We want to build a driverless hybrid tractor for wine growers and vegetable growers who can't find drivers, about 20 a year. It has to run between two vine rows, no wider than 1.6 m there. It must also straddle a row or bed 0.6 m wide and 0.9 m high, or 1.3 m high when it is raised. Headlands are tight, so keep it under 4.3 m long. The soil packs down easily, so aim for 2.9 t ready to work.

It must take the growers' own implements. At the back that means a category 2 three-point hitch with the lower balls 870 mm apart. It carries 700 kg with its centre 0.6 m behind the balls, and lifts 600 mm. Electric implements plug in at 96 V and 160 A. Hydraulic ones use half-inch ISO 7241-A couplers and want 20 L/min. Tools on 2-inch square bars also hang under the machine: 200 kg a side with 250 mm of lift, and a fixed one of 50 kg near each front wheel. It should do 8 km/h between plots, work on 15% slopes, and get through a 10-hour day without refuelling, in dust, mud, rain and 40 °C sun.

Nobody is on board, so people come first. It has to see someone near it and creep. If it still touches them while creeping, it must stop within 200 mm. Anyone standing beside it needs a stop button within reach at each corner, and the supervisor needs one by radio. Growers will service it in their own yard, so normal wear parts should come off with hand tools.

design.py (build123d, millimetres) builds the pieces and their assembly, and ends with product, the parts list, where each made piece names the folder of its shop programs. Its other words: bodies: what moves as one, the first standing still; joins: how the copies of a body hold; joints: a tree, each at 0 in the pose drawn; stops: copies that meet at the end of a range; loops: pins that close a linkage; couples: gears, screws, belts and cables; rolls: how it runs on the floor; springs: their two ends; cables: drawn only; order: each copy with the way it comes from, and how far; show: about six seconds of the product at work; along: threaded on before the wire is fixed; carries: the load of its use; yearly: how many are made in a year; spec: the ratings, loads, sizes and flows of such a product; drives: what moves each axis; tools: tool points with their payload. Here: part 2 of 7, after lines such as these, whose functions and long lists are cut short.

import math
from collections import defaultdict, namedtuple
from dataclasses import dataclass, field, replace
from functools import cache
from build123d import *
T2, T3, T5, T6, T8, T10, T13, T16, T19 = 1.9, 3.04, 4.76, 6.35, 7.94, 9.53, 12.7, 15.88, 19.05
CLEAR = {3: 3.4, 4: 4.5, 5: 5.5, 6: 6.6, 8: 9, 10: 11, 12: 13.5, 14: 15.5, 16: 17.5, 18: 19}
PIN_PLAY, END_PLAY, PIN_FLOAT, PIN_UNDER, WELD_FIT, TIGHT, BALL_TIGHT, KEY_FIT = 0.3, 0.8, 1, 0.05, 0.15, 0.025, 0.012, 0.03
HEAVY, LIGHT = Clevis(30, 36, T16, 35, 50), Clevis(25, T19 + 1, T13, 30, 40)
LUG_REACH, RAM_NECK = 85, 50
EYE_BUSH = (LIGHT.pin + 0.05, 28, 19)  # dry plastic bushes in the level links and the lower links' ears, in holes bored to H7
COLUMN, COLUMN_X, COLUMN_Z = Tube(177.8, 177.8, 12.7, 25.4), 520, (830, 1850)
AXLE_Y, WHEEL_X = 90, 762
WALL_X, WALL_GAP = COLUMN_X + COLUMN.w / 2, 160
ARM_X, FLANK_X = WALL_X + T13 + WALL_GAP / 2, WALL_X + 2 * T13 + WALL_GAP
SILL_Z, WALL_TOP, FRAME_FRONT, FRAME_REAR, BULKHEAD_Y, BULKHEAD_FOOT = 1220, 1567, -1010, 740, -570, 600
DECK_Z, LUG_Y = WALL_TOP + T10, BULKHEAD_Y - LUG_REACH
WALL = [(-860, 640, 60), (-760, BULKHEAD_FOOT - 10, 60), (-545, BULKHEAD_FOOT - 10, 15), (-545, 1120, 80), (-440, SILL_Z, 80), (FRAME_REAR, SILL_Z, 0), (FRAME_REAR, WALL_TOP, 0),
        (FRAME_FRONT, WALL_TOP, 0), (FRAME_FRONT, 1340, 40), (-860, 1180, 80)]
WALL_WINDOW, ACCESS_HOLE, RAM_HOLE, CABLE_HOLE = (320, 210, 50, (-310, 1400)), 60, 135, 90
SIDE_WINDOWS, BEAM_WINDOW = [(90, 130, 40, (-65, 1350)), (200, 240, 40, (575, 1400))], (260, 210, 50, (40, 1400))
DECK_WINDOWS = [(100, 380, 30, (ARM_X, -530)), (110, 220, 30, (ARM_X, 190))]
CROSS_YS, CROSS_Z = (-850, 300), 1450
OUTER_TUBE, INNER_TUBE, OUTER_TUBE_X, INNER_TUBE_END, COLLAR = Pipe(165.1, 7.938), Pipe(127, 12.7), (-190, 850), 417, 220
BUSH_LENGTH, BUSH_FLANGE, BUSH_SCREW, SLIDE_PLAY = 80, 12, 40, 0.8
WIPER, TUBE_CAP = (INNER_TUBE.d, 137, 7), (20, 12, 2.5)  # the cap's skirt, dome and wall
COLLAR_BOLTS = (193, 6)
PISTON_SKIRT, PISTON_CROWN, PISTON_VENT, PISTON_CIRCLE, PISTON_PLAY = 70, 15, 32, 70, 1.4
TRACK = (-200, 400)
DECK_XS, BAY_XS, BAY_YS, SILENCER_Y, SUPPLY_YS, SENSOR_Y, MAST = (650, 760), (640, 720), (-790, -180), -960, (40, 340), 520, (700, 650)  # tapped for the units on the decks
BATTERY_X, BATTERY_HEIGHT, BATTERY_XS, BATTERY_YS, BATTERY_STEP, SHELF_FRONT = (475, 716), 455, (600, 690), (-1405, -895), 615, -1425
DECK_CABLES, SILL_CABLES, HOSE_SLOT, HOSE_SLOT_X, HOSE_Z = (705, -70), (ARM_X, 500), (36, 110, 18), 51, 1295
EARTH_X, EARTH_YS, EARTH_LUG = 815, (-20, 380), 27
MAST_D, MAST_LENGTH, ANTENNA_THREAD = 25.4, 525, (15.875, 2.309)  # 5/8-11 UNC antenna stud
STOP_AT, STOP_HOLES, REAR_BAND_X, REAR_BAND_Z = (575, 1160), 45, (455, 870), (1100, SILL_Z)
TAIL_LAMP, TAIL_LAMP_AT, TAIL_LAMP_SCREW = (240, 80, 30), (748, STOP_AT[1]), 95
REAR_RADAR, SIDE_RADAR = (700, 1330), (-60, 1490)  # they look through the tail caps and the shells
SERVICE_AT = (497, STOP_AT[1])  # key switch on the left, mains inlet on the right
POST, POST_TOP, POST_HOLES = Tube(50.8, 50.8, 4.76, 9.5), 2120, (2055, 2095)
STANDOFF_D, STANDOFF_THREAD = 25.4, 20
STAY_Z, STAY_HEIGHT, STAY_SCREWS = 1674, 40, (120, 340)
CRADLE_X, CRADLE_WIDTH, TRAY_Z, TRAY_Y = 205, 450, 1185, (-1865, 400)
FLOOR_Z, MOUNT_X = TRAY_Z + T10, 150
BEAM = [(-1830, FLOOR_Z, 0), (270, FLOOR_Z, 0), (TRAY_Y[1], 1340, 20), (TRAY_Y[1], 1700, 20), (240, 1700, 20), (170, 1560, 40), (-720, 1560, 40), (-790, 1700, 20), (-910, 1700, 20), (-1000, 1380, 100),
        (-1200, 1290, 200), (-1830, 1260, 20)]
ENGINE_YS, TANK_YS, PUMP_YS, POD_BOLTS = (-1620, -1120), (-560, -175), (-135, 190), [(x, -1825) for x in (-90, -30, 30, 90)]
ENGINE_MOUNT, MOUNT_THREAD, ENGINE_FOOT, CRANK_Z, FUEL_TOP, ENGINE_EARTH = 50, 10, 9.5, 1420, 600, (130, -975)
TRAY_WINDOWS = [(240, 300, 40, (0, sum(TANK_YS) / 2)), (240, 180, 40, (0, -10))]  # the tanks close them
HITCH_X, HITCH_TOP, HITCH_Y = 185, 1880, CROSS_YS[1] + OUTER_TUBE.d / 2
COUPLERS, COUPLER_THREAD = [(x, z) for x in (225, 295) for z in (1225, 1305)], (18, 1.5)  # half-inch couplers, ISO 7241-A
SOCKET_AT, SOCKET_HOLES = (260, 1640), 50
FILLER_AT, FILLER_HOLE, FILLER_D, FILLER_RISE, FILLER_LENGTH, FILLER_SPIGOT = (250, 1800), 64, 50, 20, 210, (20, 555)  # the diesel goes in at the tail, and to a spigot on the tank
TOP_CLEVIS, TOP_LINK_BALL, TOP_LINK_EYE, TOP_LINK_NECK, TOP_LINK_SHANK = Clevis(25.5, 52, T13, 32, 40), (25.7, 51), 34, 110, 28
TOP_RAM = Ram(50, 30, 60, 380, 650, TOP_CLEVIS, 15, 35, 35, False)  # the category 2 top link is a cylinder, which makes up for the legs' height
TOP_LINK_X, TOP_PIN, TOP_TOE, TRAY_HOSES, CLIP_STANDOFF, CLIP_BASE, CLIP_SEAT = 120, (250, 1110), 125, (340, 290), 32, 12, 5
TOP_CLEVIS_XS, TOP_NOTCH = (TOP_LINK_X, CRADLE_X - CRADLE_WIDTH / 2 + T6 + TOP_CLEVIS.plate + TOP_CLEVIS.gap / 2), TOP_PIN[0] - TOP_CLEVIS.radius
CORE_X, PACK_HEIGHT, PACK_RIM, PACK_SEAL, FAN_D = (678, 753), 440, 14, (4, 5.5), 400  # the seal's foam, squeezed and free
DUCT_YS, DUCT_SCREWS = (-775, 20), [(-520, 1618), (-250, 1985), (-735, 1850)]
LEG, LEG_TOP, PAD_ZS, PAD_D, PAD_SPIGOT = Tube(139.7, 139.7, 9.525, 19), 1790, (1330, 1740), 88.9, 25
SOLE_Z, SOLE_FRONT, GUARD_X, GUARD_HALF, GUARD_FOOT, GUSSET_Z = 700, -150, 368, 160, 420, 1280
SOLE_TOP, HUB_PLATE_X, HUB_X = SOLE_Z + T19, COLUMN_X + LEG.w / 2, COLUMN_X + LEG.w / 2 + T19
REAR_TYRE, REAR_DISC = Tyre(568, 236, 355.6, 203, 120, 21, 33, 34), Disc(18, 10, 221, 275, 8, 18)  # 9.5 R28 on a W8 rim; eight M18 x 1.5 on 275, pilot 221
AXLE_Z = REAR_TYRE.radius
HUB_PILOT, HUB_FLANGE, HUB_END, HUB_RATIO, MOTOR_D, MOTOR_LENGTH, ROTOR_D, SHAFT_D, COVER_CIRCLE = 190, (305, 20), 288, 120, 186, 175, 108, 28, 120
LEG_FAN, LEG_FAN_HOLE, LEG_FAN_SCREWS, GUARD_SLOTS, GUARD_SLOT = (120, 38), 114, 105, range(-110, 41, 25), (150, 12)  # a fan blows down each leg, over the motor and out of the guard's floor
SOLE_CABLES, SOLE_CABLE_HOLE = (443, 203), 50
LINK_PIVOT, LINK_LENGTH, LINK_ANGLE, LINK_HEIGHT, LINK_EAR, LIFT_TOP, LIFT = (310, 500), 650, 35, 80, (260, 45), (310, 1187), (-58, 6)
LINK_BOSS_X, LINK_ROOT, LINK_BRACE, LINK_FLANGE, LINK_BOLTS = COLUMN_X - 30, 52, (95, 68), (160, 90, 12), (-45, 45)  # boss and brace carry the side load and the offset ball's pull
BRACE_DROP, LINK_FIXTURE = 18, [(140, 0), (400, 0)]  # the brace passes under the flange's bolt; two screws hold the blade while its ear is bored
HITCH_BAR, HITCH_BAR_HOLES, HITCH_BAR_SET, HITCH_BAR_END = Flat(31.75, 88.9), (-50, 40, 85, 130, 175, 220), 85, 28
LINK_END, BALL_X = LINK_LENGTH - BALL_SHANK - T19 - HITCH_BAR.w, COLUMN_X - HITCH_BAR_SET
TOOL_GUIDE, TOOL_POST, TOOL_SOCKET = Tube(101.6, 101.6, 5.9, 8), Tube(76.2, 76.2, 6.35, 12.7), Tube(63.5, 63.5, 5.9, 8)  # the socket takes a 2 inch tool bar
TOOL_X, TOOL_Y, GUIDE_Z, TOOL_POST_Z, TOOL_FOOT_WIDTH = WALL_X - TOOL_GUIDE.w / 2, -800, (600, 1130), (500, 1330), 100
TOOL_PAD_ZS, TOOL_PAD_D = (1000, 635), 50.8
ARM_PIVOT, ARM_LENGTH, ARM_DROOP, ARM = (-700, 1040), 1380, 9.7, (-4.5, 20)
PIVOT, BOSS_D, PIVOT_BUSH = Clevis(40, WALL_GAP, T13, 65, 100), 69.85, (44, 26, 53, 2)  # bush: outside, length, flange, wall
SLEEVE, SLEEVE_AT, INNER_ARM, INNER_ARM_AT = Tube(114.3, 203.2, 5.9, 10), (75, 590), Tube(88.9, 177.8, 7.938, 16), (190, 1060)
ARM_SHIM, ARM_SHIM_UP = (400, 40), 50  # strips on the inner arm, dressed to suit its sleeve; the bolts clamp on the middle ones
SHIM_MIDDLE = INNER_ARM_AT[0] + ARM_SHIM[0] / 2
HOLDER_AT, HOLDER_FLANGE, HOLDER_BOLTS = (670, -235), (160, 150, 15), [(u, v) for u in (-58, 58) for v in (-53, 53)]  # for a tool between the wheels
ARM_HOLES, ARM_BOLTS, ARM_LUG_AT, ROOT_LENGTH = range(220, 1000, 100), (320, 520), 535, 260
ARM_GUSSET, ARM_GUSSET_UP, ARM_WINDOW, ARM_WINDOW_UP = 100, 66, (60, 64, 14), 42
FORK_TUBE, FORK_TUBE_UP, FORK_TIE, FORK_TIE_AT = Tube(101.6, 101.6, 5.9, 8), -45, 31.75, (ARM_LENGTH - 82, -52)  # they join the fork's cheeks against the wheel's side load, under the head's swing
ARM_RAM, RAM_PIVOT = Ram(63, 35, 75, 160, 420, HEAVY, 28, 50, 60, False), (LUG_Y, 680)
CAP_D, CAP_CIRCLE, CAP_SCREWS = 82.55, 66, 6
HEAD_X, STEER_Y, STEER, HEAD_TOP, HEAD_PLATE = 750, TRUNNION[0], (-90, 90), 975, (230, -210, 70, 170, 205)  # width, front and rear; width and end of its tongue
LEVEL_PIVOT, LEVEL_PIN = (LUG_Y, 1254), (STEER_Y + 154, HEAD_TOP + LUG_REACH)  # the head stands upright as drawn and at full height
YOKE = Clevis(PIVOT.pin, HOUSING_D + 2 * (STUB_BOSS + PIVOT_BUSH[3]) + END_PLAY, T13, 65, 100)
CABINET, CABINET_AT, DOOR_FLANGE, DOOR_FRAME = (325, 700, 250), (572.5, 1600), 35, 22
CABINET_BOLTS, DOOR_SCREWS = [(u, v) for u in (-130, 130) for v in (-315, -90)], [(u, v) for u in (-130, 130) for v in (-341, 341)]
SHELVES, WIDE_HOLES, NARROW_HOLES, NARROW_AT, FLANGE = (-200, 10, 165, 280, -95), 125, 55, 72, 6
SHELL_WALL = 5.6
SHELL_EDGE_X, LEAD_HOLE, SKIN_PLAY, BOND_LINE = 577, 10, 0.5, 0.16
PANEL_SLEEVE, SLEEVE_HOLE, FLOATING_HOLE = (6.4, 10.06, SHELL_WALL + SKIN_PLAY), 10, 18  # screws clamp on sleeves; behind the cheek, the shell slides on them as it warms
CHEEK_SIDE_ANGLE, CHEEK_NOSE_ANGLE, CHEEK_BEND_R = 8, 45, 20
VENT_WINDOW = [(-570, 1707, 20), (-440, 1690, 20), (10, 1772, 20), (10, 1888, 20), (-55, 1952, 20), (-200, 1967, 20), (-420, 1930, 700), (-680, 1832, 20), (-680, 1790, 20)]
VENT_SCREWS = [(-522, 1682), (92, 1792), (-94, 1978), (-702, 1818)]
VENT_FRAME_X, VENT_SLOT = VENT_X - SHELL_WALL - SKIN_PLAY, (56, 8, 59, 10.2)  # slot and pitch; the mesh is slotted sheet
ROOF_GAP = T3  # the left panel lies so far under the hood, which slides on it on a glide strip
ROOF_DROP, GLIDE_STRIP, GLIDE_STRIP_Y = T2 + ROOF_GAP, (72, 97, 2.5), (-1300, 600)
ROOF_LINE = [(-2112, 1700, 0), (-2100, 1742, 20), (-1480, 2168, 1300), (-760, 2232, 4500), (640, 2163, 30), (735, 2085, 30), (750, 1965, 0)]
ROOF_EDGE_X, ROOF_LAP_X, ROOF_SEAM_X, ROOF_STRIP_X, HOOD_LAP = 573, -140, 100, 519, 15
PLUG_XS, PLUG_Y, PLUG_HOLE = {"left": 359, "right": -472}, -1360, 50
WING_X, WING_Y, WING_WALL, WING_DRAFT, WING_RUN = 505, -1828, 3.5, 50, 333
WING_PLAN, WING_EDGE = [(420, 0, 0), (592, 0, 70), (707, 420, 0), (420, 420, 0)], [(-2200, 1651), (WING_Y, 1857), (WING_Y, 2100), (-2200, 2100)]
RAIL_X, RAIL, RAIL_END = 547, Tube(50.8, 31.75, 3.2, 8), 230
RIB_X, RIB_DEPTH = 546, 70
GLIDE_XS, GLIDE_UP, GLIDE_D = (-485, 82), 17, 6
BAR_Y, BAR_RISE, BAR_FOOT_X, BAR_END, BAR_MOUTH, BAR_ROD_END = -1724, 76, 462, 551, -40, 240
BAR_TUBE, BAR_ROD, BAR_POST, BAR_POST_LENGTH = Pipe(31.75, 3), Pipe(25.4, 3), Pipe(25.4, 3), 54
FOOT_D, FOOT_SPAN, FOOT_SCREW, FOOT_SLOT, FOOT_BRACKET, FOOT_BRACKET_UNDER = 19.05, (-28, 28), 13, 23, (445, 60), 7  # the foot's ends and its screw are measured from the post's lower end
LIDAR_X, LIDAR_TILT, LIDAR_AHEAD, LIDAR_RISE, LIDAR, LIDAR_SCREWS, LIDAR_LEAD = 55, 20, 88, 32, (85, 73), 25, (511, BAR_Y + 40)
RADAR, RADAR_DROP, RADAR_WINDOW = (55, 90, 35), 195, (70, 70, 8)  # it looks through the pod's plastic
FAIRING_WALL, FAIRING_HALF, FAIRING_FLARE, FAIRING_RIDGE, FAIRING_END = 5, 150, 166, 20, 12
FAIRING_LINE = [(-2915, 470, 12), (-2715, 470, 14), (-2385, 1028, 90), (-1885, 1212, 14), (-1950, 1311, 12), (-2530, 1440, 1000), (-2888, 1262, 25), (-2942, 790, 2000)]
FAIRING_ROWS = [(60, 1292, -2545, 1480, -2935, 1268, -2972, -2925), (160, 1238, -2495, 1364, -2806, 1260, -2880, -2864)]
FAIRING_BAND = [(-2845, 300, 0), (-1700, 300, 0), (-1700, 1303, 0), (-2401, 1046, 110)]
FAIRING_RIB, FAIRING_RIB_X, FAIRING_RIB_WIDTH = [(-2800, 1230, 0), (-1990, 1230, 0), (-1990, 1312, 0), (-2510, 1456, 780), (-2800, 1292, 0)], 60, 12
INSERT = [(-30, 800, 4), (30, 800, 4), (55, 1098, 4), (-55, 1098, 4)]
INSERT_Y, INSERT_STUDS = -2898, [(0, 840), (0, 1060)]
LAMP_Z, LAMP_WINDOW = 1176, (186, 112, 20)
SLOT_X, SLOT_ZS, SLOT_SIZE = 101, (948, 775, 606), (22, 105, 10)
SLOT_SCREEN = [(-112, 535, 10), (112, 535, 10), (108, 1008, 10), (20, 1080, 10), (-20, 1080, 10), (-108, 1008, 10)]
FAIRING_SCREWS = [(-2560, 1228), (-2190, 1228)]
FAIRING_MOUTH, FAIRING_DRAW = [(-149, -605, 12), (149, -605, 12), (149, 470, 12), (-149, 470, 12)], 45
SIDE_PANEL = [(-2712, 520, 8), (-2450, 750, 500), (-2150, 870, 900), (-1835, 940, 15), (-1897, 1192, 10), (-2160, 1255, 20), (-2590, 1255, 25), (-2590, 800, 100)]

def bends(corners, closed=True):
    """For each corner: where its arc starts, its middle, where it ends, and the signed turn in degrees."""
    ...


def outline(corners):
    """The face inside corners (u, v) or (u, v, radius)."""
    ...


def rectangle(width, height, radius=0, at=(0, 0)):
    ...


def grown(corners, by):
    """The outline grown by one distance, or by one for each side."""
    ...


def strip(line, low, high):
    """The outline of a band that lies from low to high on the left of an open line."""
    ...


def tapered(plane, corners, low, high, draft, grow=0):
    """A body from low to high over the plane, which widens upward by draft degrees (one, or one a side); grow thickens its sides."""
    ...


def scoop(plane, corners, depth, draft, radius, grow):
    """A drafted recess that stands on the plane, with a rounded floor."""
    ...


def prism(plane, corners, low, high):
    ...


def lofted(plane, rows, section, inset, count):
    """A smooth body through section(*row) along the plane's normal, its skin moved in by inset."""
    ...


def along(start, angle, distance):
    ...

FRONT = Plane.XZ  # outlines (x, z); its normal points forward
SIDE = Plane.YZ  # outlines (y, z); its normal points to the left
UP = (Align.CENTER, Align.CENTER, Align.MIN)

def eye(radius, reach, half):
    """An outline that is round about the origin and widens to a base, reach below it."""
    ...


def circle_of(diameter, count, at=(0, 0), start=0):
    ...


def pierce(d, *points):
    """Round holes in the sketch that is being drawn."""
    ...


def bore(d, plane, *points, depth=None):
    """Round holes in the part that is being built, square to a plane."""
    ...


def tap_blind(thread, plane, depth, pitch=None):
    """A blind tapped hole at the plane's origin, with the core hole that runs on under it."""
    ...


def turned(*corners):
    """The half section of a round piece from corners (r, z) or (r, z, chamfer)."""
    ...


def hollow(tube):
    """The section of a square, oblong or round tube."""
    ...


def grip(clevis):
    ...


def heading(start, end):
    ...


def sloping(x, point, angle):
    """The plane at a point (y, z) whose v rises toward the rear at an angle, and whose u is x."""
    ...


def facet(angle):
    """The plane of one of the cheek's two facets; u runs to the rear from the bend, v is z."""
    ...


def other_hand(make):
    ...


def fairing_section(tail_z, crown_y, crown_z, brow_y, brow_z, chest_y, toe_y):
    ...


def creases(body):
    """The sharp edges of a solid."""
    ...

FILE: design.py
def fairing_half(inset):
    """Front, bevel and side with the flared band, blended and cut to the outline."""
    toe, heel, knee, tip, tail, crown, *_, chest = FAIRING_LINE
    low, far = along(toe, heading(chest, toe), 100), along(tail, heading(crown, tail), 150)
    face = prism(SIDE, grown([(*low, 0), (far[0], low[1], 0), (*far, 0), *FAIRING_LINE[5:]], -inset), 0, FAIRING_HALF - inset)
    half = ((face & lofted(SIDE.offset, FAIRING_ROWS, fairing_section, inset, 2)) + face.split(SIDE.offset(FAIRING_ROWS[0][0]), Keep.BOTTOM)).solid()
    half = half.fillet(FAIRING_RIDGE - inset, [e for e in creases(half) if (e @ 0.5).X > 1 and (e @ 0.5).Z > low[1] + 10 and (e @ 0.5).Y < far[0] - 10])
    half += tapered(SIDE.offset(FAIRING_FLARE), FAIRING_BAND, -24, -inset, -66, -inset)

    line = [(-3200, toe[1], 0), heel, knee, tip, (*along(tail, heading(tip, tail), 500), 0), (-3200, 1800, 0)]
    room = grown([(*corner[:2], 0) for corner in line], [-inset, 30, 30, -inset, 0, 0])
    half, ends = (half & prism(SIDE, room, 0, 200)).solid(), [Edge.make_line(a[:2], b[:2]) for a, b in (room[0:2], room[3:5])]
    rims = [e for e in creases(half) if (e @ 0.5).X > 1 and min(end.distance_to(tuple(e @ 0.5)[1:]) for end in ends) < 0.01 < min(math.dist(tuple(e @ 0.5)[1:], room[k][:2]) for k in (1, 3))]
    half = half.fillet(FAIRING_END - inset, rims) & prism(SIDE, grown(line, [0.5 - inset, -inset, -inset, 0.5 - inset, 0, 0]), 0, 200)
    down, back = (along(knee, heading(knee, end), 850) for end in (heel, tip))
    lip = tapered(SIDE.offset(FAIRING_FLARE - 10), [(-3200, down[1], 0), (*down, 0), knee, (*back, 0), (-3200, 1700, 0)], -20, 15, -45, -inset)
    return half & (lip + prism(SIDE, rectangle(4000, 4000, at=knee), -5, FAIRING_FLARE - 29))


@cache
def fairing_body(inset):
    """The closed moulding as a solid, its skin moved in by inset."""
    crest, flanks = SIDE.offset(FAIRING_RIB_X), [0, 0, 42, 42, 0]
    rib = prism(crest, grown(FAIRING_RIB, -inset), -26, 26)
    for way in (1, -1):
        rib &= tapered(crest.offset(-FAIRING_RIB_WIDTH / 2 * way), grown(FAIRING_RIB, [5, 5, 0, 0, 5]), -34, 34, [way * a for a in flanks], -inset)
    half = fairing_half(inset) + rib
    return half + half.mirror(SIDE) - scoop(FRONT.offset(-INSERT_Y), grown(INSERT, 6), 50, 34, 8, inset)


def fairing_mouth():
    """The plane square to the way in which the fairing goes on; it looks back and down."""
    return Plane((0, *FAIRING_LINE[2][:2]), (-1, 0, 0), (0, math.cos(math.radians(FAIRING_DRAW)), -math.sin(math.radians(FAIRING_DRAW))))


def fairing_opening():
    behind = prism(SIDE, strip([FAIRING_LINE[1], FAIRING_LINE[2], FAIRING_LINE[3]], -60, FAIRING_WALL + 2), -200, 200)
    return prism(fairing_mouth(), FAIRING_MOUTH, -50, 400) & behind


def fairing_windows():
    """The lamp's window and the six slots."""
    width, height, radius = LAMP_WINDOW
    return [rectangle(width, height, radius, (0, LAMP_Z)), *(rectangle(*SLOT_SIZE, (s * SLOT_X, z)) for s in (-1, 1) for z in SLOT_ZS)]


@cache
def make_fairing():
    with BuildPart() as fairing:
        add(fairing_body(0))
        add(fairing_body(FAIRING_WALL), mode=Mode.SUBTRACT)
        for window in fairing_windows():
            add(prism(FRONT, window, 2850, 3000), mode=Mode.SUBTRACT)
        add(fairing_opening(), mode=Mode.SUBTRACT)
        bore(SLEEVE_HOLE, SIDE, *FAIRING_SCREWS)
        bore(CLEAR[4], FRONT.offset(-INSERT_Y), *INSERT_STUDS, depth=10)
    return fairing.part


def make_fairing_insert():
    with BuildPart() as insert:
        with BuildSketch():
            add(outline(INSERT))
            pierce(4, *INSERT_STUDS)
        extrude(amount=T2 / 2, both=True)
    return insert.part


def make_slot_screen():
    with BuildPart() as screen:
        with BuildSketch():
            add(outline(SLOT_SCREEN))
            pierce(CLEAR[4], *INSERT_STUDS)
        extrude(amount=T2 / 2, both=True)
    return screen.part


def make_side_panel():
    with BuildPart() as panel:
        with BuildSketch():
            add(outline(SIDE_PANEL))
            pierce(CLEAR[6], *FAIRING_SCREWS)
        extrude(amount=T2 / 2, both=True)
    return panel.part


def hood_plane():
    """Under the hood's straight slope; v runs up it from the visor's bend."""
    return sloping(0, ROOF_LINE[1][:2], heading(*ROOF_LINE[1:3]))


def roof_from(run):
    """The roof's line from so far up the hood's slope."""
    return [(*along(ROOF_LINE[1], heading(*ROOF_LINE[1:3]), run), 0), *ROOF_LINE[2:]]


def roof_short_of_tail(run):
    return (*along(ROOF_LINE[4], heading(ROOF_LINE[4], ROOF_LINE[3]), run), 0)


def bar_plane(y=BAR_Y):
    """Under the roof, square below the sensor bar or at another station near it."""
    start, slope, radius = bends(ROOF_LINE, closed=False)[2][0], heading(*ROOF_LINE[1:3]), ROOF_LINE[2][2]
    centre = along((start.X, start.Y), slope - 90, radius)
    lean = math.degrees(math.asin((centre[0] - y) / radius))
    return sloping(0, along(centre, 90 + lean, radius), lean)


def lip_plane():
    return sloping(0, ROOF_LINE[0][:2], heading(*ROOF_LINE[:2]))


def glide_rows():
    """The buttons along the visor's lip and along the rear skirt."""
    return [(lip_plane(), GLIDE_UP), (sloping(0, ROOF_LINE[-1][:2], heading(*ROOF_LINE[-2:])), -GLIDE_UP)]


def wing_room(low, high):
    return prism(hood_plane(), [(low, -100), (high, -100), (high, WING_RUN), (low, WING_RUN)], -60, 20)


def foot_slot(edge):
    """The slot in a panel's edge that the other half's foot enters as the track shuts."""
    return prism(bar_plane(), rectangle(2 * (abs(edge) + TRACK[1] - BAR_FOOT_X) + FOOT_SLOT + 4, FOOT_SLOT, FOOT_SLOT / 2, (edge, 0)), -10, 10)


def make_roof_panel():
    with BuildPart() as panel:
        add(prism(SIDE, strip(ROOF_LINE, -ROOF_DROP, -ROOF_GAP), ROOF_LAP_X, RIB_X))
        add(wing_room(ROOF_STRIP_X + 10, 600), mode=Mode.SUBTRACT)
        add(foot_slot(ROOF_LAP_X), mode=Mode.SUBTRACT)
        bore(FOOT_D + PIN_PLAY, bar_plane(), (BAR_FOOT_X, 0), depth=10)
        bore(LEAD_HOLE, bar_plane(LIDAR_LEAD[1]), (LIDAR_LEAD[0], 0), depth=10)
        bore(PLUG_HOLE, bar_plane(PLUG_Y), (PLUG_XS["left"], 0), depth=10)
    return panel.part


def make_roof_strip():
    with BuildPart() as panel:
        add(prism(SIDE, strip(roof_from(WING_RUN), 0, T2), ROOF_STRIP_X, ROOF_EDGE_X))
    return panel.part


def make_roof_packer():
    with BuildPart() as packer:
        add(prism(SIDE, strip(roof_from(WING_RUN), -ROOF_GAP, 0), ROOF_STRIP_X, ROOF_STRIP_X + HOOD_LAP))
    return packer.part


def make_hood_panel():
    with BuildPart() as panel:
        add(prism(SIDE, strip(ROOF_LINE, 0, T2), -ROOF_EDGE_X, ROOF_SEAM_X))
        add(wing_room(-600, 1 - WING_X), mode=Mode.SUBTRACT)
        add(foot_slot(ROOF_SEAM_X), mode=Mode.SUBTRACT)
        bore(FOOT_D + PIN_PLAY, bar_plane(), (-BAR_FOOT_X, 0), depth=10)
        for plane, up in glide_rows():
            bore(GLIDE_D, plane, *((x, up) for x in GLIDE_XS), depth=10)
        bore(PLUG_HOLE, bar_plane(PLUG_Y), (PLUG_XS["right"], 0), depth=10)
    return panel.part


def make_glide_strip():
    inner, outer, thick = GLIDE_STRIP
    with BuildPart() as glide:
        add(prism(SIDE, strip(ROOF_LINE, -thick, 0), inner, outer))
        add(block((0, 200), GLIDE_STRIP_Y, (2000, 2300), 0), mode=Mode.INTERSECT)
    return glide.part


def make_roof_rib(drop=0):
    line = [*roof_from(60)[:3], roof_short_of_tail(40)]
    with BuildPart() as rib:
        with BuildSketch():
            add(outline(strip(line, -RIB_DEPTH, -drop)))
            for y in CROSS_YS:
                add(outline([(y - 30, POST_HOLES[0] - 20, 10), (y + 30, POST_HOLES[0] - 20, 10), (y + 90, 2160, 0), (y - 90, 2160, 0)]))
                pierce(CLEAR[6], *((y, z) for z in POST_HOLES))
            add(outline([(-2200, 1500), (-1500, 1500), (-1500, 1990), (-2200, 1690)]), mode=Mode.SUBTRACT)  # it tapers out under the visor
        extrude(amount=T6 / 2, both=True)
    return rib.part


def rail_line():
    """The rail's centre line."""
    line = [*roof_from(WING_RUN)[:3], roof_short_of_tail(RAIL_END)]
    return strip(line, T2 + RAIL.h / 2, 0)[:len(line)]


def make_roof_rail():
    arcs = bends(rail_line(), closed=False)
    with BuildPart() as rail:
        with BuildLine() as path:
            for (_, _, end, _), (start, middle, last, turn) in zip(arcs, arcs[1:]):
                Line(end, start)
                if turn:
                    ThreePointArc(start, middle, last)
        sweep(Plane((0, *rail_line()[0][:2]), (1, 0, 0), hood_plane().y_dir) * hollow(RAIL), SIDE * path.line)
    return rail.part


def make_rail_tail():
    line = [roof_short_of_tail(RAIL_END), *ROOF_LINE[4:]]
    with BuildPart() as tail:
        add(prism(SIDE, strip(line, T2, T2 + RAIL.h), -RAIL.w / 2, RAIL.w / 2))
        ridge = prism(SIDE, strip(line, T2 + RAIL.h, 2 * RAIL.h), -RAIL.w, RAIL.w)
        fillet([e for e in tail.edges() if abs(e.tangent_at(0.5).X) < 0.5 and ridge.distance_to(e @ 0.5) < 0.01], RAIL.r)
        inside = [roof_short_of_tail(RAIL_END - 6), *line[1:-1], (*along(line[-1], heading(line[-1], line[-2]), 6), 0)]
        add(prism(SIDE, strip(inside, 0, RAIL.h - 3), 6 - RAIL.w / 2, RAIL.w / 2 - 6), mode=Mode.SUBTRACT)
    return tail.part


def wing_body(rise):
    body = tapered(hood_plane(), WING_PLAN, -80, rise, [-WING_DRAFT, -WING_DRAFT, 0, 0], rise)
    top = body.faces().sort_by(Axis((0, 0, 0), hood_plane().z_dir))[-1]
    return body.fillet(ROOF_LINE[1][2] + rise, [e for e in top.edges() if (e @ 0.5).X > WING_PLAN[0][0] and hood_plane().to_local_coords(e @ 0.5).Y < WING_PLAN[2][1] - 10])


@cache
def make_wing_left():
    upright = Plane(hood_plane().origin, hood_plane().y_dir, (1, 0, 0))
    with BuildPart() as wing:
        nose = prism(upright, [(130, 0, 0), (WING_RUN, 0, 0), (WING_RUN, T2 + RAIL.h, 0), (215, T2 + RAIL.h, 120)], RAIL_X - RAIL.w / 2, RAIL_X + RAIL.w / 2)
        add(nose.fillet(RAIL.r, [e for e in nose.edges() if abs(e.tangent_at(0.5).X) < 0.5 and 1 < upright.to_local_coords(e @ 0.5).Y and upright.to_local_coords(e @ 0.5).X < WING_RUN - 1]))
        add(wing_body(WING_WALL) & prism(SIDE, WING_EDGE, WING_X, 800))
        add(wing_body(0), mode=Mode.SUBTRACT)
    return wing.part


def make_wing_right():
    return other_hand(make_wing_left)


# ---- Sensor bar: it telescopes with the track
def make_bar_foot():
    with BuildPart() as foot:
        Cylinder(FOOT_D / 2, FOOT_SPAN[1] - FOOT_SPAN[0], align=UP)
        bore(6, FRONT, (0, FOOT_SCREW - FOOT_SPAN[0]))
    return foot.part


def make_foot_bracket():
    end, half = FOOT_BRACKET[0], FOOT_BRACKET[1] / 2
    with BuildPart() as bracket:
        with BuildSketch():
            add(outline([(end, -half / 2 - 5, 12), (RIB_X, -half, 0), (RIB_X, half, 0), (end, half / 2 + 5, 12)]))
            pierce(FOOT_D + WELD_FIT, (BAR_FOOT_X, 0))
        extrude(amount=T10 / 2, both=True)
    return bracket.part


def make_bar_post():
    with BuildPart() as post:
        extrude(hollow(BAR_POST), BAR_POST_LENGTH)
        bore(CLEAR[6], SIDE.offset(BAR_POST.d / 2), (0, FOOT_SCREW), depth=BAR_POST.d / 2)
    return post.part


def make_bar_tube():
    with BuildPart() as tube:
        extrude(hollow(BAR_TUBE), BAR_END - BAR_MOUTH)
    return tube.part


def make_bar_rod():
    with BuildPart() as rod:
        extrude(hollow(BAR_ROD), BAR_END + BAR_ROD_END)
    return rod.part


def make_lidar_bracket():
    half, front, rear = 55, -LIDAR_AHEAD - 52, 35
    line = [(-half, -50, 0), (-half, LIDAR_RISE, 7), (half, LIDAR_RISE, 7), (half, -50, 0)]
    hanging = [(front, -45, 5), (front + 45, -40, 5), (-30, -24, 0), (rear, -24, 12), (rear, 40, 0), (front, 40, 0)]
    short = [(front, 12, 0), (-45, 12, 10), (-25, -24, 10), (rear, -24, 12), (rear, 40, 0), (front, 40, 0)]
    with BuildPart() as bracket:
        add(prism(FRONT, strip(line, -T3, 0), -rear, -front))
        add(prism(SIDE, hanging, -60, 0) + prism(SIDE, short, 0, 60), mode=Mode.INTERSECT)
        bore(BAR_TUBE.d + WELD_FIT, SIDE, (0, 0))
        bore(CLEAR[4], Plane.XY.offset(LIDAR_RISE), *circle_of(2 * LIDAR_SCREWS, 4, (0, -LIDAR_AHEAD), 45), depth=5)
    return bracket.part


# ---- Pins and lugs. Flat pieces lie about z = 0.
def make_lug(clevis):
    with BuildPart() as lug:
        with BuildSketch():
            add(outline(eye(clevis.radius, LUG_REACH, clevis.half)))
            pierce(clevis.pin + PIN_PLAY, (0, 0))
        extrude(amount=clevis.plate / 2, both=True)
    return lug.part


def pin_bolt(clevis):
    """The thread and length of the bolt that keeps a pin, and the pin's length under its head."""
    return *((16, 40) if clevis == PIVOT else (12, 25)), round(grip(clevis) + PIN_FLOAT, 1)


def make_pin(clevis):
    r, head, (thread, bolt, length) = (clevis.pin - PIN_UNDER) / 2, int(clevis.pin) / 2 + 4, pin_bolt(clevis)
    with BuildPart() as pin:
        revolve(turned((0, -length), (r, -length, 1), (r, 0), (head, 0), (head, 6, 1), (0, 6)), Axis.Z)
        tap_blind(thread, Plane((0, 0, -length), z_dir=(0, 0, -1)), bolt + 1)
    return pin.part


def make_standoff(length, thread):
    with BuildPart() as standoff:
        Cylinder(STANDOFF_D / 2, length, align=UP)
        tap_blind(thread, Plane.XY.offset(length), STANDOFF_THREAD)
    return standoff.part


# ---- Side frames
def cabinet_plane():
    """The cabinet's back, on the inner wall; it looks into the tunnel."""
    return Plane((WALL_X, *CABINET_AT), (0, -1, 0), (-1, 0, 0))


def radar_screws(middle=(0, 0)):
    return [(middle[0] + way * RADAR[0], middle[1]) for way in (-1, 1)]


def make_frame_wall():
    with BuildPart() as wall:
        with BuildSketch():
            add(outline(WALL))
            for window in (WALL_WINDOW, *SIDE_WINDOWS):
                add(outline(rectangle(*window)), mode=Mode.SUBTRACT)
            pierce(6, *radar_screws(SIDE_RADAR))
            pierce(14, SIDE_RADAR)
            pierce(OUTER_TUBE.d + WELD_FIT, *((y, CROSS_Z) for y in CROSS_YS))
            pierce(10, *circle_of(*COLLAR_BOLTS, (CROSS_YS[0], CROSS_Z)))
            pierce(RAM_HOLE, (LUG_Y, CROSS_Z))
            pierce(PIVOT.pin + PIN_PLAY, ARM_PIVOT)
            pierce(ACCESS_HOLE, LEVEL_PIVOT, RAM_PIVOT)
            pierce(10, *((CABINET_AT[0] + u, CABINET_AT[1] + v) for u, v in CABINET_BOLTS))
        extrude(amount=T13 / 2, both=True)
    return wall.part


def make_bulkhead():
    with BuildPart() as bulkhead:
        with BuildSketch():
            Rectangle(WALL_GAP, WALL_TOP - BULKHEAD_FOOT, align=(Align.CENTER, Align.MIN))
            with Locations(*((way * HOSE_SLOT_X, HOSE_Z - BULKHEAD_FOOT) for way in (-1, 1))):
                SlotOverall(HOSE_SLOT[1], HOSE_SLOT[0], rotation=90, mode=Mode.SUBTRACT)  # for cables and hoses
        extrude(amount=T13 / 2, both=True)
    return bulkhead.part


def make_sill():
    with BuildPart() as sill:
        with BuildSketch():
            add(outline([(ARM_X + way * WALL_GAP / 2, y) for way, y in ((-1, BULKHEAD_Y + T13), (1, BULKHEAD_Y + T13), (1, FRAME_REAR), (-1, FRAME_REAR))]))
            pierce(CABLE_HOLE, SILL_CABLES)
        extrude(amount=T10 / 2, both=True)
    return sill.part

def make_deck():
    column_rear, cabinet_front = AXLE_Y + COLUMN.h / 2, TRAY_Y[1]
    with BuildPart() as deck:
        with BuildSketch():
            add(outline([(COLUMN_X, FRAME_FRONT, 20), (FLANK_X, FRAME_FRONT, 0), (VENT_FRAME_X, -830, 20), (VENT_FRAME_X, FRAME_REAR, 30), (WALL_X, FRAME_REAR, 0), (WALL_X, cabinet_front, 0),
                         (COLUMN_X, cabinet_front, 20), (COLUMN_X, column_rear, 0), (WALL_X, column_rear, 0), (WALL_X, -240, 10), (COLUMN_X, -240, 10)]))
            pierce(ACCESS_HOLE, (ARM_X, LUG_Y))
            pierce(CABLE_HOLE, DECK_CABLES)
            for window in DECK_WINDOWS:
                add(outline(rectangle(*window)), mode=Mode.SUBTRACT)
            pierce(8, *deck_holes(SILENCER_Y, *SUPPLY_YS, SENSOR_Y), *bay_holes(*BAY_YS), *((EARTH_X, y) for y in EARTH_YS))
            pierce(8, *((x, y) for x in BATTERY_XS for y in (BATTERY_YS[1], *(y + BATTERY_STEP for y in BATTERY_YS))))
        extrude(amount=T10 / 2, both=True)
    return deck.part


def make_battery_shelf():
    inner, outer = BATTERY_XS[0] - 22, BATTERY_XS[1] + 22
    with BuildPart() as shelf:
        with BuildSketch():
            add(outline([(inner, SHELF_FRONT, 15), (outer, SHELF_FRONT, 15), (outer, FRAME_FRONT, 0), (COLUMN_X + 20, FRAME_FRONT, 0), (COLUMN_X + 20, SHELF_FRONT + 100, 40)]))
            pierce(8, *((x, BATTERY_YS[0]) for x in BATTERY_XS))
        extrude(amount=T10 / 2, both=True)
    return shelf.part


def make_shelf_gusset():
    with BuildPart() as gusset:
        with BuildSketch():
            add(outline([(FRAME_FRONT, 1400, 0), (FRAME_FRONT, WALL_TOP, 0), (SHELF_FRONT + 10, WALL_TOP, 0), (SHELF_FRONT + 10, WALL_TOP - 25, 10)]))
        extrude(amount=T13 / 2, both=True)
    return gusset.part


def tail_lamp_screws(middle=(0, 0)):
    return [(middle[0] + way * TAIL_LAMP_SCREW, middle[1]) for way in (-1, 1)]


def make_rear_plate():
    (inner, outer), (foot, top) = REAR_BAND_X, REAR_BAND_Z
    with BuildPart() as plate:
        with BuildSketch():
            add(outline([(inner, foot, 15), (outer, foot, 15), (outer, top, 15), (FLANK_X, top, 6), (FLANK_X, WALL_TOP, 0), (WALL_X, WALL_TOP, 0), (WALL_X, top, 6), (inner, top, 15)]))
            pierce(6, *((x, z + way * STOP_HOLES) for x, z in (STOP_AT, SERVICE_AT) for way in (-1, 1)), *radar_screws(REAR_RADAR))
            pierce(CLEAR[6], *tail_lamp_screws(TAIL_LAMP_AT))
            pierce(14, STOP_AT, SERVICE_AT, REAR_RADAR, TAIL_LAMP_AT)
        extrude(amount=T6 / 2, both=True)
    return plate.part


def make_column():
    with BuildPart() as column:
        extrude(hollow(COLUMN), COLUMN_Z[1] - COLUMN_Z[0])
    return column.part


def make_column_gusset():
    with BuildPart() as gusset:
        with BuildSketch():
            add(outline([(-160, 0), (-20, 0), (0, 20), (0, 215), (-20, 215), (-160, 20)]))
        extrude(amount=T10 / 2, both=True)
    return gusset.part


def make_outer_tube():
    with BuildPart() as tube:
        extrude(hollow(OUTER_TUBE), OUTER_TUBE_X[1] - OUTER_TUBE_X[0])
        for plane in (SIDE, FRONT):
            bore(8, plane, (0, BUSH_SCREW))
    return tube.part


def make_inner_tube():
    with BuildPart() as tube:
        extrude(hollow(INNER_TUBE), FLANK_X + INNER_TUBE_END)
    return tube.part


def make_collar(pipe):
    with BuildPart() as collar:
        with BuildSketch():
            Circle(COLLAR / 2)
            pierce(pipe.d + WELD_FIT, (0, 0))
            pierce(CLEAR[10], *circle_of(*COLLAR_BOLTS))
        extrude(amount=T10 / 2, both=True)
    return collar.part


def make_tube_end():
    with BuildPart() as end:
        with BuildSketch():
            Circle(INNER_TUBE.d / 2 - 4)
            pierce(20, (0, 0))
            pierce(10, *circle_of(PISTON_CIRCLE, 3))
        extrude(amount=T13 / 2, both=True)
    return end.part


def make_slide_bush():
    inner, outer, flange = (INNER_TUBE.d + SLIDE_PLAY) / 2, OUTER_TUBE.d / 2 - OUTER_TUBE.wall - SLIDE_PLAY / 2, OUTER_TUBE.d / 2 - 1
    seat = WIPER[2] - BUSH_FLANGE
    with BuildPart() as bush:
        revolve(turned((inner, seat), (WIPER[1] / 2, seat), (WIPER[1] / 2, -BUSH_FLANGE, 0.5), (flange, -BUSH_FLANGE, 1), (flange, 0), (outer, 0), (outer, BUSH_LENGTH, 2), (inner, BUSH_LENGTH)), Axis.Z)
        for plane in (SIDE, FRONT):
            bore(8.5, plane, (0, BUSH_SCREW))
        add(prism(Plane.XY, [(-99.3, 100), (100, -99.3), (100, 100)], -20, BUSH_LENGTH + 5), mode=Mode.INTERSECT)  # one half, with two of the screws; the saw cut is 1 wide
    return bush.part


def make_slide_piston():
    """A cap over the inner tube's end: its skirt bears the load, its screws only keep it on."""
    r, inner, vent = OUTER_TUBE.d / 2 - OUTER_TUBE.wall - PISTON_PLAY / 2, (INNER_TUBE.d + SLIDE_PLAY) / 2, PISTON_VENT / 2
    with BuildPart() as piston:
        revolve(turned((vent, 0), (inner, 0), (inner, -PISTON_SKIRT, 1.5), (r, -PISTON_SKIRT, 2), (r, PISTON_CROWN, 3), (vent, PISTON_CROWN)), Axis.Z)
        bore(CLEAR[10], Plane.XY, *circle_of(PISTON_CIRCLE, 3))
    return piston.part


def make_roof_post():
    with BuildPart() as post:
        extrude(hollow(POST), POST_TOP - DECK_Z)
        bore(6, SIDE.offset(-POST.w / 2), *((0, z - DECK_Z) for z in POST_HOLES), depth=10)
    return post.part


def make_vent_frame():
    with BuildPart() as frame:
        with BuildSketch():
            add(outline([(-828, DECK_Z, 0), (200, DECK_Z, 0), (130, 1800, 30), (-85, 2032, 25), (-420, 1975, 800), (-828, 1850, 30)]))
            for window in (VENT_WINDOW, [(-770, 1605, 15), (-560, 1605, 15), (-560, 1660, 15), (-770, 1800, 15)], [(-480, 1605, 12), (155, 1605, 15), (110, 1755, 15), (-480, 1650, 12)]):
                add(outline(window), mode=Mode.SUBTRACT)
            pierce(6, *VENT_SCREWS, *DUCT_SCREWS)
        extrude(amount=T6 / 2, both=True)
    return frame.part


DUCT_X = (CORE_X[1] + PACK_SEAL[0], VENT_FRAME_X - T6)


def duct_line():
    """Up from the deck, which is the duct's floor, over the cooling pack and down again."""
    (front, rear), top = DUCT_YS, DECK_Z + PACK_HEIGHT + 5
    return [(rear, DECK_Z, 0), (rear, top, 3 * T2), (front, top, 3 * T2), (front, DECK_Z, 0)]


def pack_face(inset=0):
    """The outline of the cooling pack's outlet, over the deck."""
    front, rear = BAY_YS[0] + 20, BAY_YS[1] - 20
    return rectangle(rear - front - 2 * inset, PACK_HEIGHT - FLANGE - 2 * inset, 6, ((front + rear) / 2, (PACK_HEIGHT + FLANGE) / 2))


def make_duct_back():
    with BuildPart() as back:
        with BuildSketch():
            add(outline(duct_line()))
            add(outline(grown(VENT_WINDOW, 1)), mode=Mode.SUBTRACT)
            pierce(CLEAR[6], *DUCT_SCREWS)
            pierce(CLEAR[8], *(point for point in VENT_SCREWS if point[0] < DUCT_YS[1]))  # for the tips of the mesh's screws
        extrude(amount=T2 / 2, both=True)
    return back.part


def make_duct_wall():
    with BuildPart() as wall:
        extrude(outline(strip(duct_line(), 0, T2)), (DUCT_X[1] - DUCT_X[0]) / 2 - T2, both=True)
    return wall.part


def make_duct_face():
    with BuildPart() as face:
        with BuildSketch():
            add(outline(duct_line()))
            with Locations((0, DECK_Z)):
                add(outline(pack_face(PACK_RIM)), mode=Mode.SUBTRACT)
        extrude(amount=T2 / 2, both=True)
    return face.part


def make_cheek_stay():
    inside = facet(CHEEK_SIDE_ANGLE).offset(-SHELL_WALL - SKIN_PLAY)
    start, knee = (inside.from_local_coords((u, 0)) for u in (STAY_SCREWS[0] - 40, (VENT_FRAME_X - T6 - inside.origin.X) / inside.x_dir.X))
    with BuildPart() as stay:
        add(prism(Plane.XY, strip([(start.X, start.Y, 0), (knee.X, knee.Y, 22), (knee.X, DUCT_YS[0] - 5, 0)], 0, T6), -STAY_HEIGHT / 2, STAY_HEIGHT / 2))
        bore(6, inside, *((u, 0) for u in STAY_SCREWS), depth=10)
    return stay.part


def make_antenna_mast():
    with BuildPart() as mast:
        Cylinder(MAST_D / 2, MAST_LENGTH, align=UP)
        tap_blind(ANTENNA_THREAD[0], Plane.XY.offset(MAST_LENGTH), 24, ANTENNA_THREAD[1])
    return mast.part


# ---- Cradle
def tray_holes(ys):
    return [(x, y) for x in (-MOUNT_X, MOUNT_X) for y in ys]


def make_cradle_beam():
    with BuildPart() as beam:
        with BuildSketch():
            add(outline(BEAM))
            for window in (WALL_WINDOW, BEAM_WINDOW):
                add(outline(rectangle(*window)), mode=Mode.SUBTRACT)
            pierce(OUTER_TUBE.d + WELD_FIT, *((y, CROSS_Z) for y in CROSS_YS))
            pierce(RAM_HOLE, (LUG_Y, CROSS_Z))
        extrude(amount=T6 / 2, both=True)
    return beam.part


def make_tray():
    half, (front, rear) = CRADLE_WIDTH / 2, TRAY_Y
    with BuildPart() as tray:
        with BuildSketch():
            add(outline([(-half, front, 35), (half, front, 35), (half, rear, 0), (HITCH_X - CRADLE_X, rear, 0), (HITCH_X - CRADLE_X, TOP_NOTCH, 20), (-half, TOP_NOTCH, 0)]))
            for window in TRAY_WINDOWS:
                add(outline(rectangle(*window)), mode=Mode.SUBTRACT)
            pierce(CABLE_HOLE, (TRAY_HOSES[0] - CRADLE_X, TRAY_HOSES[1]))
            pierce(90, (0, -1250))  # under the sump's plug
            pierce(CLEAR[10], *tray_holes(ENGINE_YS))
            pierce(8, *tray_holes(TANK_YS), *tray_holes(PUMP_YS), ENGINE_EARTH)
            pierce(CLEAR[6], *POD_BOLTS)
        extrude(amount=T10 / 2, both=True)
    return tray.part


def make_hitch_plate():
    left = CRADLE_X + CRADLE_WIDTH / 2 - T6
    with BuildPart() as plate:
        with BuildSketch():
            add(outline([(HITCH_X, FLOOR_Z, 0), (left, FLOOR_Z, 0), (left, BEAM[2][1], 0), (left - 80, HITCH_TOP, 25), (HITCH_X, HITCH_TOP, 25)]))
            pierce(COUPLER_THREAD[0], *COUPLERS)
            pierce(40, SOCKET_AT)
            pierce(FILLER_HOLE, FILLER_AT)
            pierce(6, *((x + way * SOCKET_HOLES, z) for x, z in (SOCKET_AT, FILLER_AT) for way in (-1, 1)))
            pierce(CLEAR[16], *((CRADLE_X + x, z) for x in (15, 65, 115) for z in (1400, 1460, 1520)))  # for implements' brackets
        extrude(amount=T13 / 2, both=True)
    return plate.part


HITCH_FACE, REAR_TUBE = HITCH_Y + T13, (CROSS_YS[1], CROSS_Z)
TOP_PARKED = heading(TOP_PIN, REAR_TUBE) - math.degrees(math.asin((OUTER_TUBE.d / 2 + CLIP_STANDOFF + CLIP_BASE + TOP_RAM.tube / 2) / math.dist(TOP_PIN, REAR_TUBE)))


def make_top_link_lug():
    """It hangs from the rear cross tube, past the tray's edge; its toe is welded under the tray, and is relieved for the oil tank's bolt."""
    (y, z), r, relief = TOP_PIN, TOP_CLEVIS.radius, (PUMP_YS[1] - 12, TRAY_Z - 6)
    with BuildPart() as lug:
        with BuildSketch():
            add(outline([(y - r + 10, z - r, 30), (y + r, z - r, 30), (y + r, FLOOR_Z + 30, 100), (REAR_TUBE[0] + 45, CROSS_Z - 40, 0), (y - r + 8, CROSS_Z - 20, 0), (TOP_NOTCH, FLOOR_Z + 30, 100),
                         (TOP_NOTCH, relief[1], 5), (*relief, 5), (relief[0], TRAY_Z, 0), (TOP_TOE, TRAY_Z, 0), (TOP_TOE, TRAY_Z - 14, 6)]))
            pierce(OUTER_TUBE.d + WELD_FIT, REAR_TUBE)
            pierce(TOP_CLEVIS.pin + PIN_PLAY, TOP_PIN)
        extrude(amount=TOP_CLEVIS.plate / 2, both=True)
    return lug.part


# ---- Rear legs
def make_leg():
    with BuildPart() as leg:
        extrude(hollow(LEG), LEG_TOP - SOLE_TOP)
        for plane in (SIDE, FRONT):
            bore(PAD_SPIGOT, plane, *((0, z - SOLE_TOP) for z in PAD_ZS))
    return leg.part


def make_pad(bar, outer, inner, spigot_length):
    thick, spigot, r = (outer.w - inner.w) / 2 - outer.wall - SLIDE_PLAY / 2, PAD_SPIGOT / 2 + 0.04, bar / 2 - 0.5
    with BuildPart() as pad:
        revolve(turned((0, -spigot_length), (spigot, -spigot_length, 1), (spigot, 0), (r, 0), (r, thick, 2), (0, thick)), Axis.Z)
    return pad.part


def make_leg_pad():
    return make_pad(PAD_D, COLUMN, LEG, 9)


def make_tool_pad():
    return make_pad(TOOL_PAD_D, TOOL_GUIDE, TOOL_POST, 5.5)


def leg_fan_screws():
    return [corner[:2] for corner in rectangle(LEG_FAN_SCREWS, LEG_FAN_SCREWS)]


def make_leg_top():
    with BuildPart() as top:
        with BuildSketch():
            RectangleRounded(LEG.w - 6, LEG.h - 6, LEG.r - 3)
            pierce(LEG_FAN_HOLE, (0, 0))
            pierce(4, *leg_fan_screws())
        extrude(amount=T5 / 2, both=True)
    return top.part


def make_sole():
    rear = AXLE_Y + GUARD_HALF
    with BuildPart() as sole:
        with BuildSketch():
            add(outline([(GUARD_X, AXLE_Y - GUARD_HALF, 0), (COLUMN_X - 55, SOLE_FRONT, 20), (HUB_PLATE_X, SOLE_FRONT, 20), (HUB_PLATE_X, rear, 0), (GUARD_X, rear, 0)]))
            pierce(LEG_FAN_HOLE, (COLUMN_X, AXLE_Y))
            pierce(SOLE_CABLE_HOLE, SOLE_CABLES)
        extrude(amount=T19 / 2, both=True)
    return sole.part


def make_hub_plate():
    with BuildPart() as plate:
        with BuildSketch():
            add(outline([(-GUARD_HALF, -GUARD_HALF, 50), (GUARD_HALF, -GUARD_HALF, 12), (GUARD_HALF, 192, 40), (-GUARD_HALF, 192, 40)]))
            pierce(HUB_PILOT + 0.8, (0, 0))
            pierce(12, *circle_of(REAR_DISC.circle, REAR_DISC.bolts, start=22.5))
        extrude(amount=T19 / 2, both=True)
    return plate.part


def guard_line():
    return [(-GUARD_HALF, SOLE_Z - AXLE_Z, 0), (-GUARD_HALF, GUARD_FOOT - AXLE_Z, 26), (GUARD_HALF, GUARD_FOOT - AXLE_Z, 0), (GUARD_HALF, SOLE_Z - AXLE_Z, 0)]


def make_motor_guard():
    with BuildPart() as guard:
        extrude(outline(strip([*guard_line()[:2], (GUARD_HALF - T19, GUARD_FOOT - AXLE_Z, 0)], 0, T6)), (HUB_PLATE_X - GUARD_X) / 2, both=True)
        with BuildSketch(FRONT.offset(AXLE_Z - GUARD_FOOT)):
            with Locations(*((u, 0) for u in GUARD_SLOTS)):
                SlotOverall(*GUARD_SLOT, rotation=90)
        extrude(amount=-T6, mode=Mode.SUBTRACT)
    return guard.part


def make_link_plate():
    """The rear wall of the motor's box: it takes the lugs' pull to the sole, the hub plate and the guard's floor."""
    with BuildPart() as plate:
        with BuildSketch():
            add(outline([(GUARD_X, GUARD_FOOT), (HUB_PLATE_X, GUARD_FOOT), (HUB_PLATE_X, SOLE_Z), (GUARD_X, SOLE_Z)]))
        extrude(amount=T19 / 2, both=True)
    return plate.part


def make_motor_cover():
    with BuildPart() as cover:
        with BuildSketch():
            add(outline(guard_line()))
            pierce(CLEAR[6], *circle_of(COVER_CIRCLE, 3, start=90))
        extrude(amount=T3 / 2, both=True)
    return cover.part


def make_lift_cheek():
    guard, (top_y, top_z) = AXLE_Y + GUARD_HALF, LIFT_TOP
    with BuildPart() as cheek:
        with BuildSketch():
            add(outline([(guard, 610, 0), (guard + 15, 610, 10), (335, SOLE_TOP, 80), (top_y - 28, top_z - 52, 12), (top_y + 30, top_z - 28, 25), (top_y + 30, top_z + 32, 30), (215, top_z + 32, 50),
                         (190, SOLE_TOP, 0), (guard, SOLE_TOP, 0)]))
            pierce(LIGHT.pin + PIN_PLAY, LIFT_TOP)
        extrude(amount=LIGHT.plate / 2, both=True)
    return cheek.part


def make_link_lug():
    guard, (y, z), r = AXLE_Y + GUARD_HALF, LINK_PIVOT, LINK_ROOT
    with BuildPart() as lug:
        with BuildSketch():
            add(outline([(guard, GUARD_FOOT, 0), (y + r, z - r, 50), (y + r, z + 30, 50), (guard + 12, SOLE_TOP, 8), (guard, SOLE_TOP, 0)]))
            pierce(PIVOT.pin + PIN_PLAY, LINK_PIVOT)
        extrude(amount=PIVOT.plate / 2, both=True)
    return lug.part


def make_lower_link():
    half, r, (ear, rise) = LINK_HEIGHT / 2, LINK_ROOT, LINK_EAR
    with BuildPart() as link:
        with BuildSketch():
            add(outline([(-r, -r, r - 1), (ear, -r, 400), (LINK_END, -half, 0), (LINK_END, half, 0), (ear + 48, half, 20), (ear, rise + 46, LIGHT.radius), (ear - 48, half, 20), (r, r, 200), (-r, r, r - 1)]))
            pierce(BOSS_D + WELD_FIT, (0, 0))
            pierce(EYE_BUSH[1], LINK_EAR)
            pierce(CLEAR[6], *LINK_FIXTURE)
        extrude(amount=T19 / 2, both=True)
    return link.part


def make_link_brace():
    root = math.sqrt((BOSS_D / 2) ** 2 - (BRACE_DROP - T13 / 2) ** 2)
    with BuildPart() as brace:
        with BuildSketch():
            add(outline([(root, 0), (LINK_END, 0), (LINK_END, LINK_BRACE[1]), (root + 40, LINK_BRACE[0], 60), (root, LINK_BRACE[0])]))
        extrude(amount=T13 / 2, both=True)
    return brace.part


def make_link_flange():
    with BuildPart() as flange:
        with BuildSketch():
            RectangleRounded(*LINK_FLANGE)
            pierce(16, *((u, 0) for u in LINK_BOLTS))
        extrude(amount=T19 / 2, both=True)
    return flange.part


def make_hitch_bar():
    start = HITCH_BAR_HOLES[0] - HITCH_BAR_END
    with BuildPart() as bar:
        Box(*HITCH_BAR, HITCH_BAR_HOLES[-1] + HITCH_BAR_END - start, align=UP)
        bore(CLEAR[16], SIDE, *((0, u - start) for u in HITCH_BAR_HOLES))
    return bar.part


# ---- Tool lifts
def make_tool_guide():
    with BuildPart() as guide:
        extrude(hollow(TOOL_GUIDE), GUIDE_Z[1] - GUIDE_Z[0])
        for plane in (SIDE, FRONT):
            bore(PAD_SPIGOT, plane, *((0, z - GUIDE_Z[0]) for z in TOOL_PAD_ZS))
    return guide.part


def make_tool_post():
    with BuildPart() as post:
        extrude(hollow(TOOL_POST), TOOL_POST_Z[1] - TOOL_POST_Z[0])
    return post.part


def make_tool_foot():
    half, front = TOOL_FOOT_WIDTH / 2, -TOOL_GUIDE.h / 2 - LUG_REACH - LIGHT.half - 10
    with BuildPart() as foot:
        with BuildSketch():
            add(outline([(-half + 12, front, 10), (half - 12, front, 10), (half, half, 10), (-half, half, 10)]))
        extrude(amount=T19 / 2, both=True)
    return foot.part


def make_tool_socket():
    with BuildPart() as socket:
        extrude(hollow(TOOL_SOCKET), TOOL_FOOT_WIDTH - 10)
        bore(CLEAR[12], SIDE, (0, TOOL_FOOT_WIDTH / 2 - 5))
    return socket.part


# ---- Front arms. Flat pieces have u forward along the arm, and v up.
def make_boss(length):
    r, inner, half = BOSS_D / 2, PIVOT_BUSH[0] / 2, length / 2
    with BuildPart() as boss:
        revolve(turned((inner, -half, 1), (r, -half, 1), (r, half, 1), (inner, half, 1)), Axis.Z)
    return boss.part


def make_arm_sleeve():
    with BuildPart() as sleeve:
        extrude(hollow(SLEEVE), SLEEVE_AT[1] - SLEEVE_AT[0])
        bore(CLEAR[16], SIDE, *((0, s - SLEEVE_AT[0]) for s in ARM_BOLTS))
    return sleeve.part


def make_root_cheek():
    half = SLEEVE.h / 2 - SLEEVE.r
    with BuildPart() as cheek:
        with BuildSketch():
            add(outline([(-62, -50, 45), (SLEEVE_AT[0], -half, 60), (ROOT_LENGTH - 80, -half, 20), (ROOT_LENGTH, 0, 25), (ROOT_LENGTH - 80, half, 20), (SLEEVE_AT[0], half, 60), (-62, 50, 45)]))
            pierce(BOSS_D + WELD_FIT, (0, 0))
        extrude(amount=T13 / 2, both=True)
    return cheek.part


def make_sleeve_collar():
    with BuildPart() as collar:
        with BuildSketch():
            RectangleRounded(SLEEVE.w + 20, SLEEVE.h + 20, 15)
            RectangleRounded(SLEEVE.w - 2 * SLEEVE.wall, SLEEVE.h - 2 * SLEEVE.wall, 6, mode=Mode.SUBTRACT)
        extrude(amount=T10 / 2, both=True)
    return collar.part


def make_inner_arm():
    with BuildPart() as arm:
        extrude(hollow(INNER_ARM), INNER_ARM_AT[1] - INNER_ARM_AT[0])
        bore(CLEAR[16], SIDE, *((0, s - INNER_ARM_AT[0]) for s in ARM_HOLES))
    return arm.part


def make_arm_shim():
    with BuildPart() as shim:
        with BuildSketch():
            RectangleRounded(*ARM_SHIM, 10)
            pierce(CLEAR[16], *((s - SHIM_MIDDLE, 0) for s in ARM_HOLES if abs(s - SHIM_MIDDLE) < ARM_SHIM[0] / 2))
        extrude(amount=T6 / 2, both=True)
    return shim.part


def make_tool_holder():
    (u, v), mouth, under = HOLDER_AT, SLEEVE_AT[1] - 5, -SLEEVE.h / 2
    with BuildPart() as holder:
        with BuildSketch():
            add(outline([(mouth - 115, -25, 10), (mouth - 115, under, 30), (u - 90, v + 50, 40), (u - 90, v - 85, 20), (u + 90, v - 85, 20), (u + 90, v + 85, 20), (mouth, under - 16, 12), (mouth, -25, 10)]))
            pierce(12, *((u + du, v + dv) for du, dv in HOLDER_BOLTS))
        extrude(amount=T13 / 2, both=True)
    return holder.part


def make_holder_flange():
    with BuildPart() as flange:
        with BuildSketch():
            RectangleRounded(*HOLDER_FLANGE)
            pierce(CLEAR[12], *HOLDER_BOLTS)
        extrude(amount=T13 / 2, both=True)
    return flange.part


def make_arm_end():
    inner, outer, half = HEAD_X - ARM_X - grip(YOKE) / 2, HEAD_X - ARM_X + grip(YOKE) / 2, YOKE.half
    with BuildPart() as end:
        with BuildSketch():
            add(outline([(inner, -half), (outer, -half), (outer, half), (inner, half)]))
            with Locations((0, ARM_WINDOW_UP)):
                RectangleRounded(*ARM_WINDOW, mode=Mode.SUBTRACT)
        extrude(amount=T16 / 2, both=True)
    return end.part


def make_arm_gusset():
    with BuildPart() as gusset:
        with BuildSketch():
            add(outline([(12, 0), (ARM_GUSSET, 0), (ARM_GUSSET, 12), (12, ARM_GUSSET), (0, ARM_GUSSET), (0, 12)]))
        extrude(amount=T13 / 2, both=True)
    return gusset.part


def make_fork_cheek():
    reach, taper = ARM_LENGTH - INNER_ARM_AT[1] - T16, 165
    with BuildPart() as cheek:
        with BuildSketch():
            add(outline([(-YOKE.half, -taper, 0), (-YOKE.half, -reach, 0), (YOKE.half, -reach, 0), *eye(YOKE.radius, taper, YOKE.half)[1:]]))
            pierce(YOKE.pin + PIN_PLAY, (0, 0))
            pierce(5, *circle_of(CAP_CIRCLE, CAP_SCREWS))
            with Locations(*((way * 44, -125) for way in (-1, 1))):
                RectangleRounded(62, 44, 14, mode=Mode.SUBTRACT)
        extrude(amount=YOKE.plate / 2, both=True)
    return cheek.part


def make_fork_tube():
    with BuildPart() as tube:
        extrude(hollow(FORK_TUBE), YOKE.gap)
    return tube.part


def make_fork_tie():
    with BuildPart() as tie:
        Cylinder(FORK_TIE / 2, YOKE.gap, align=UP)
    return tie.part
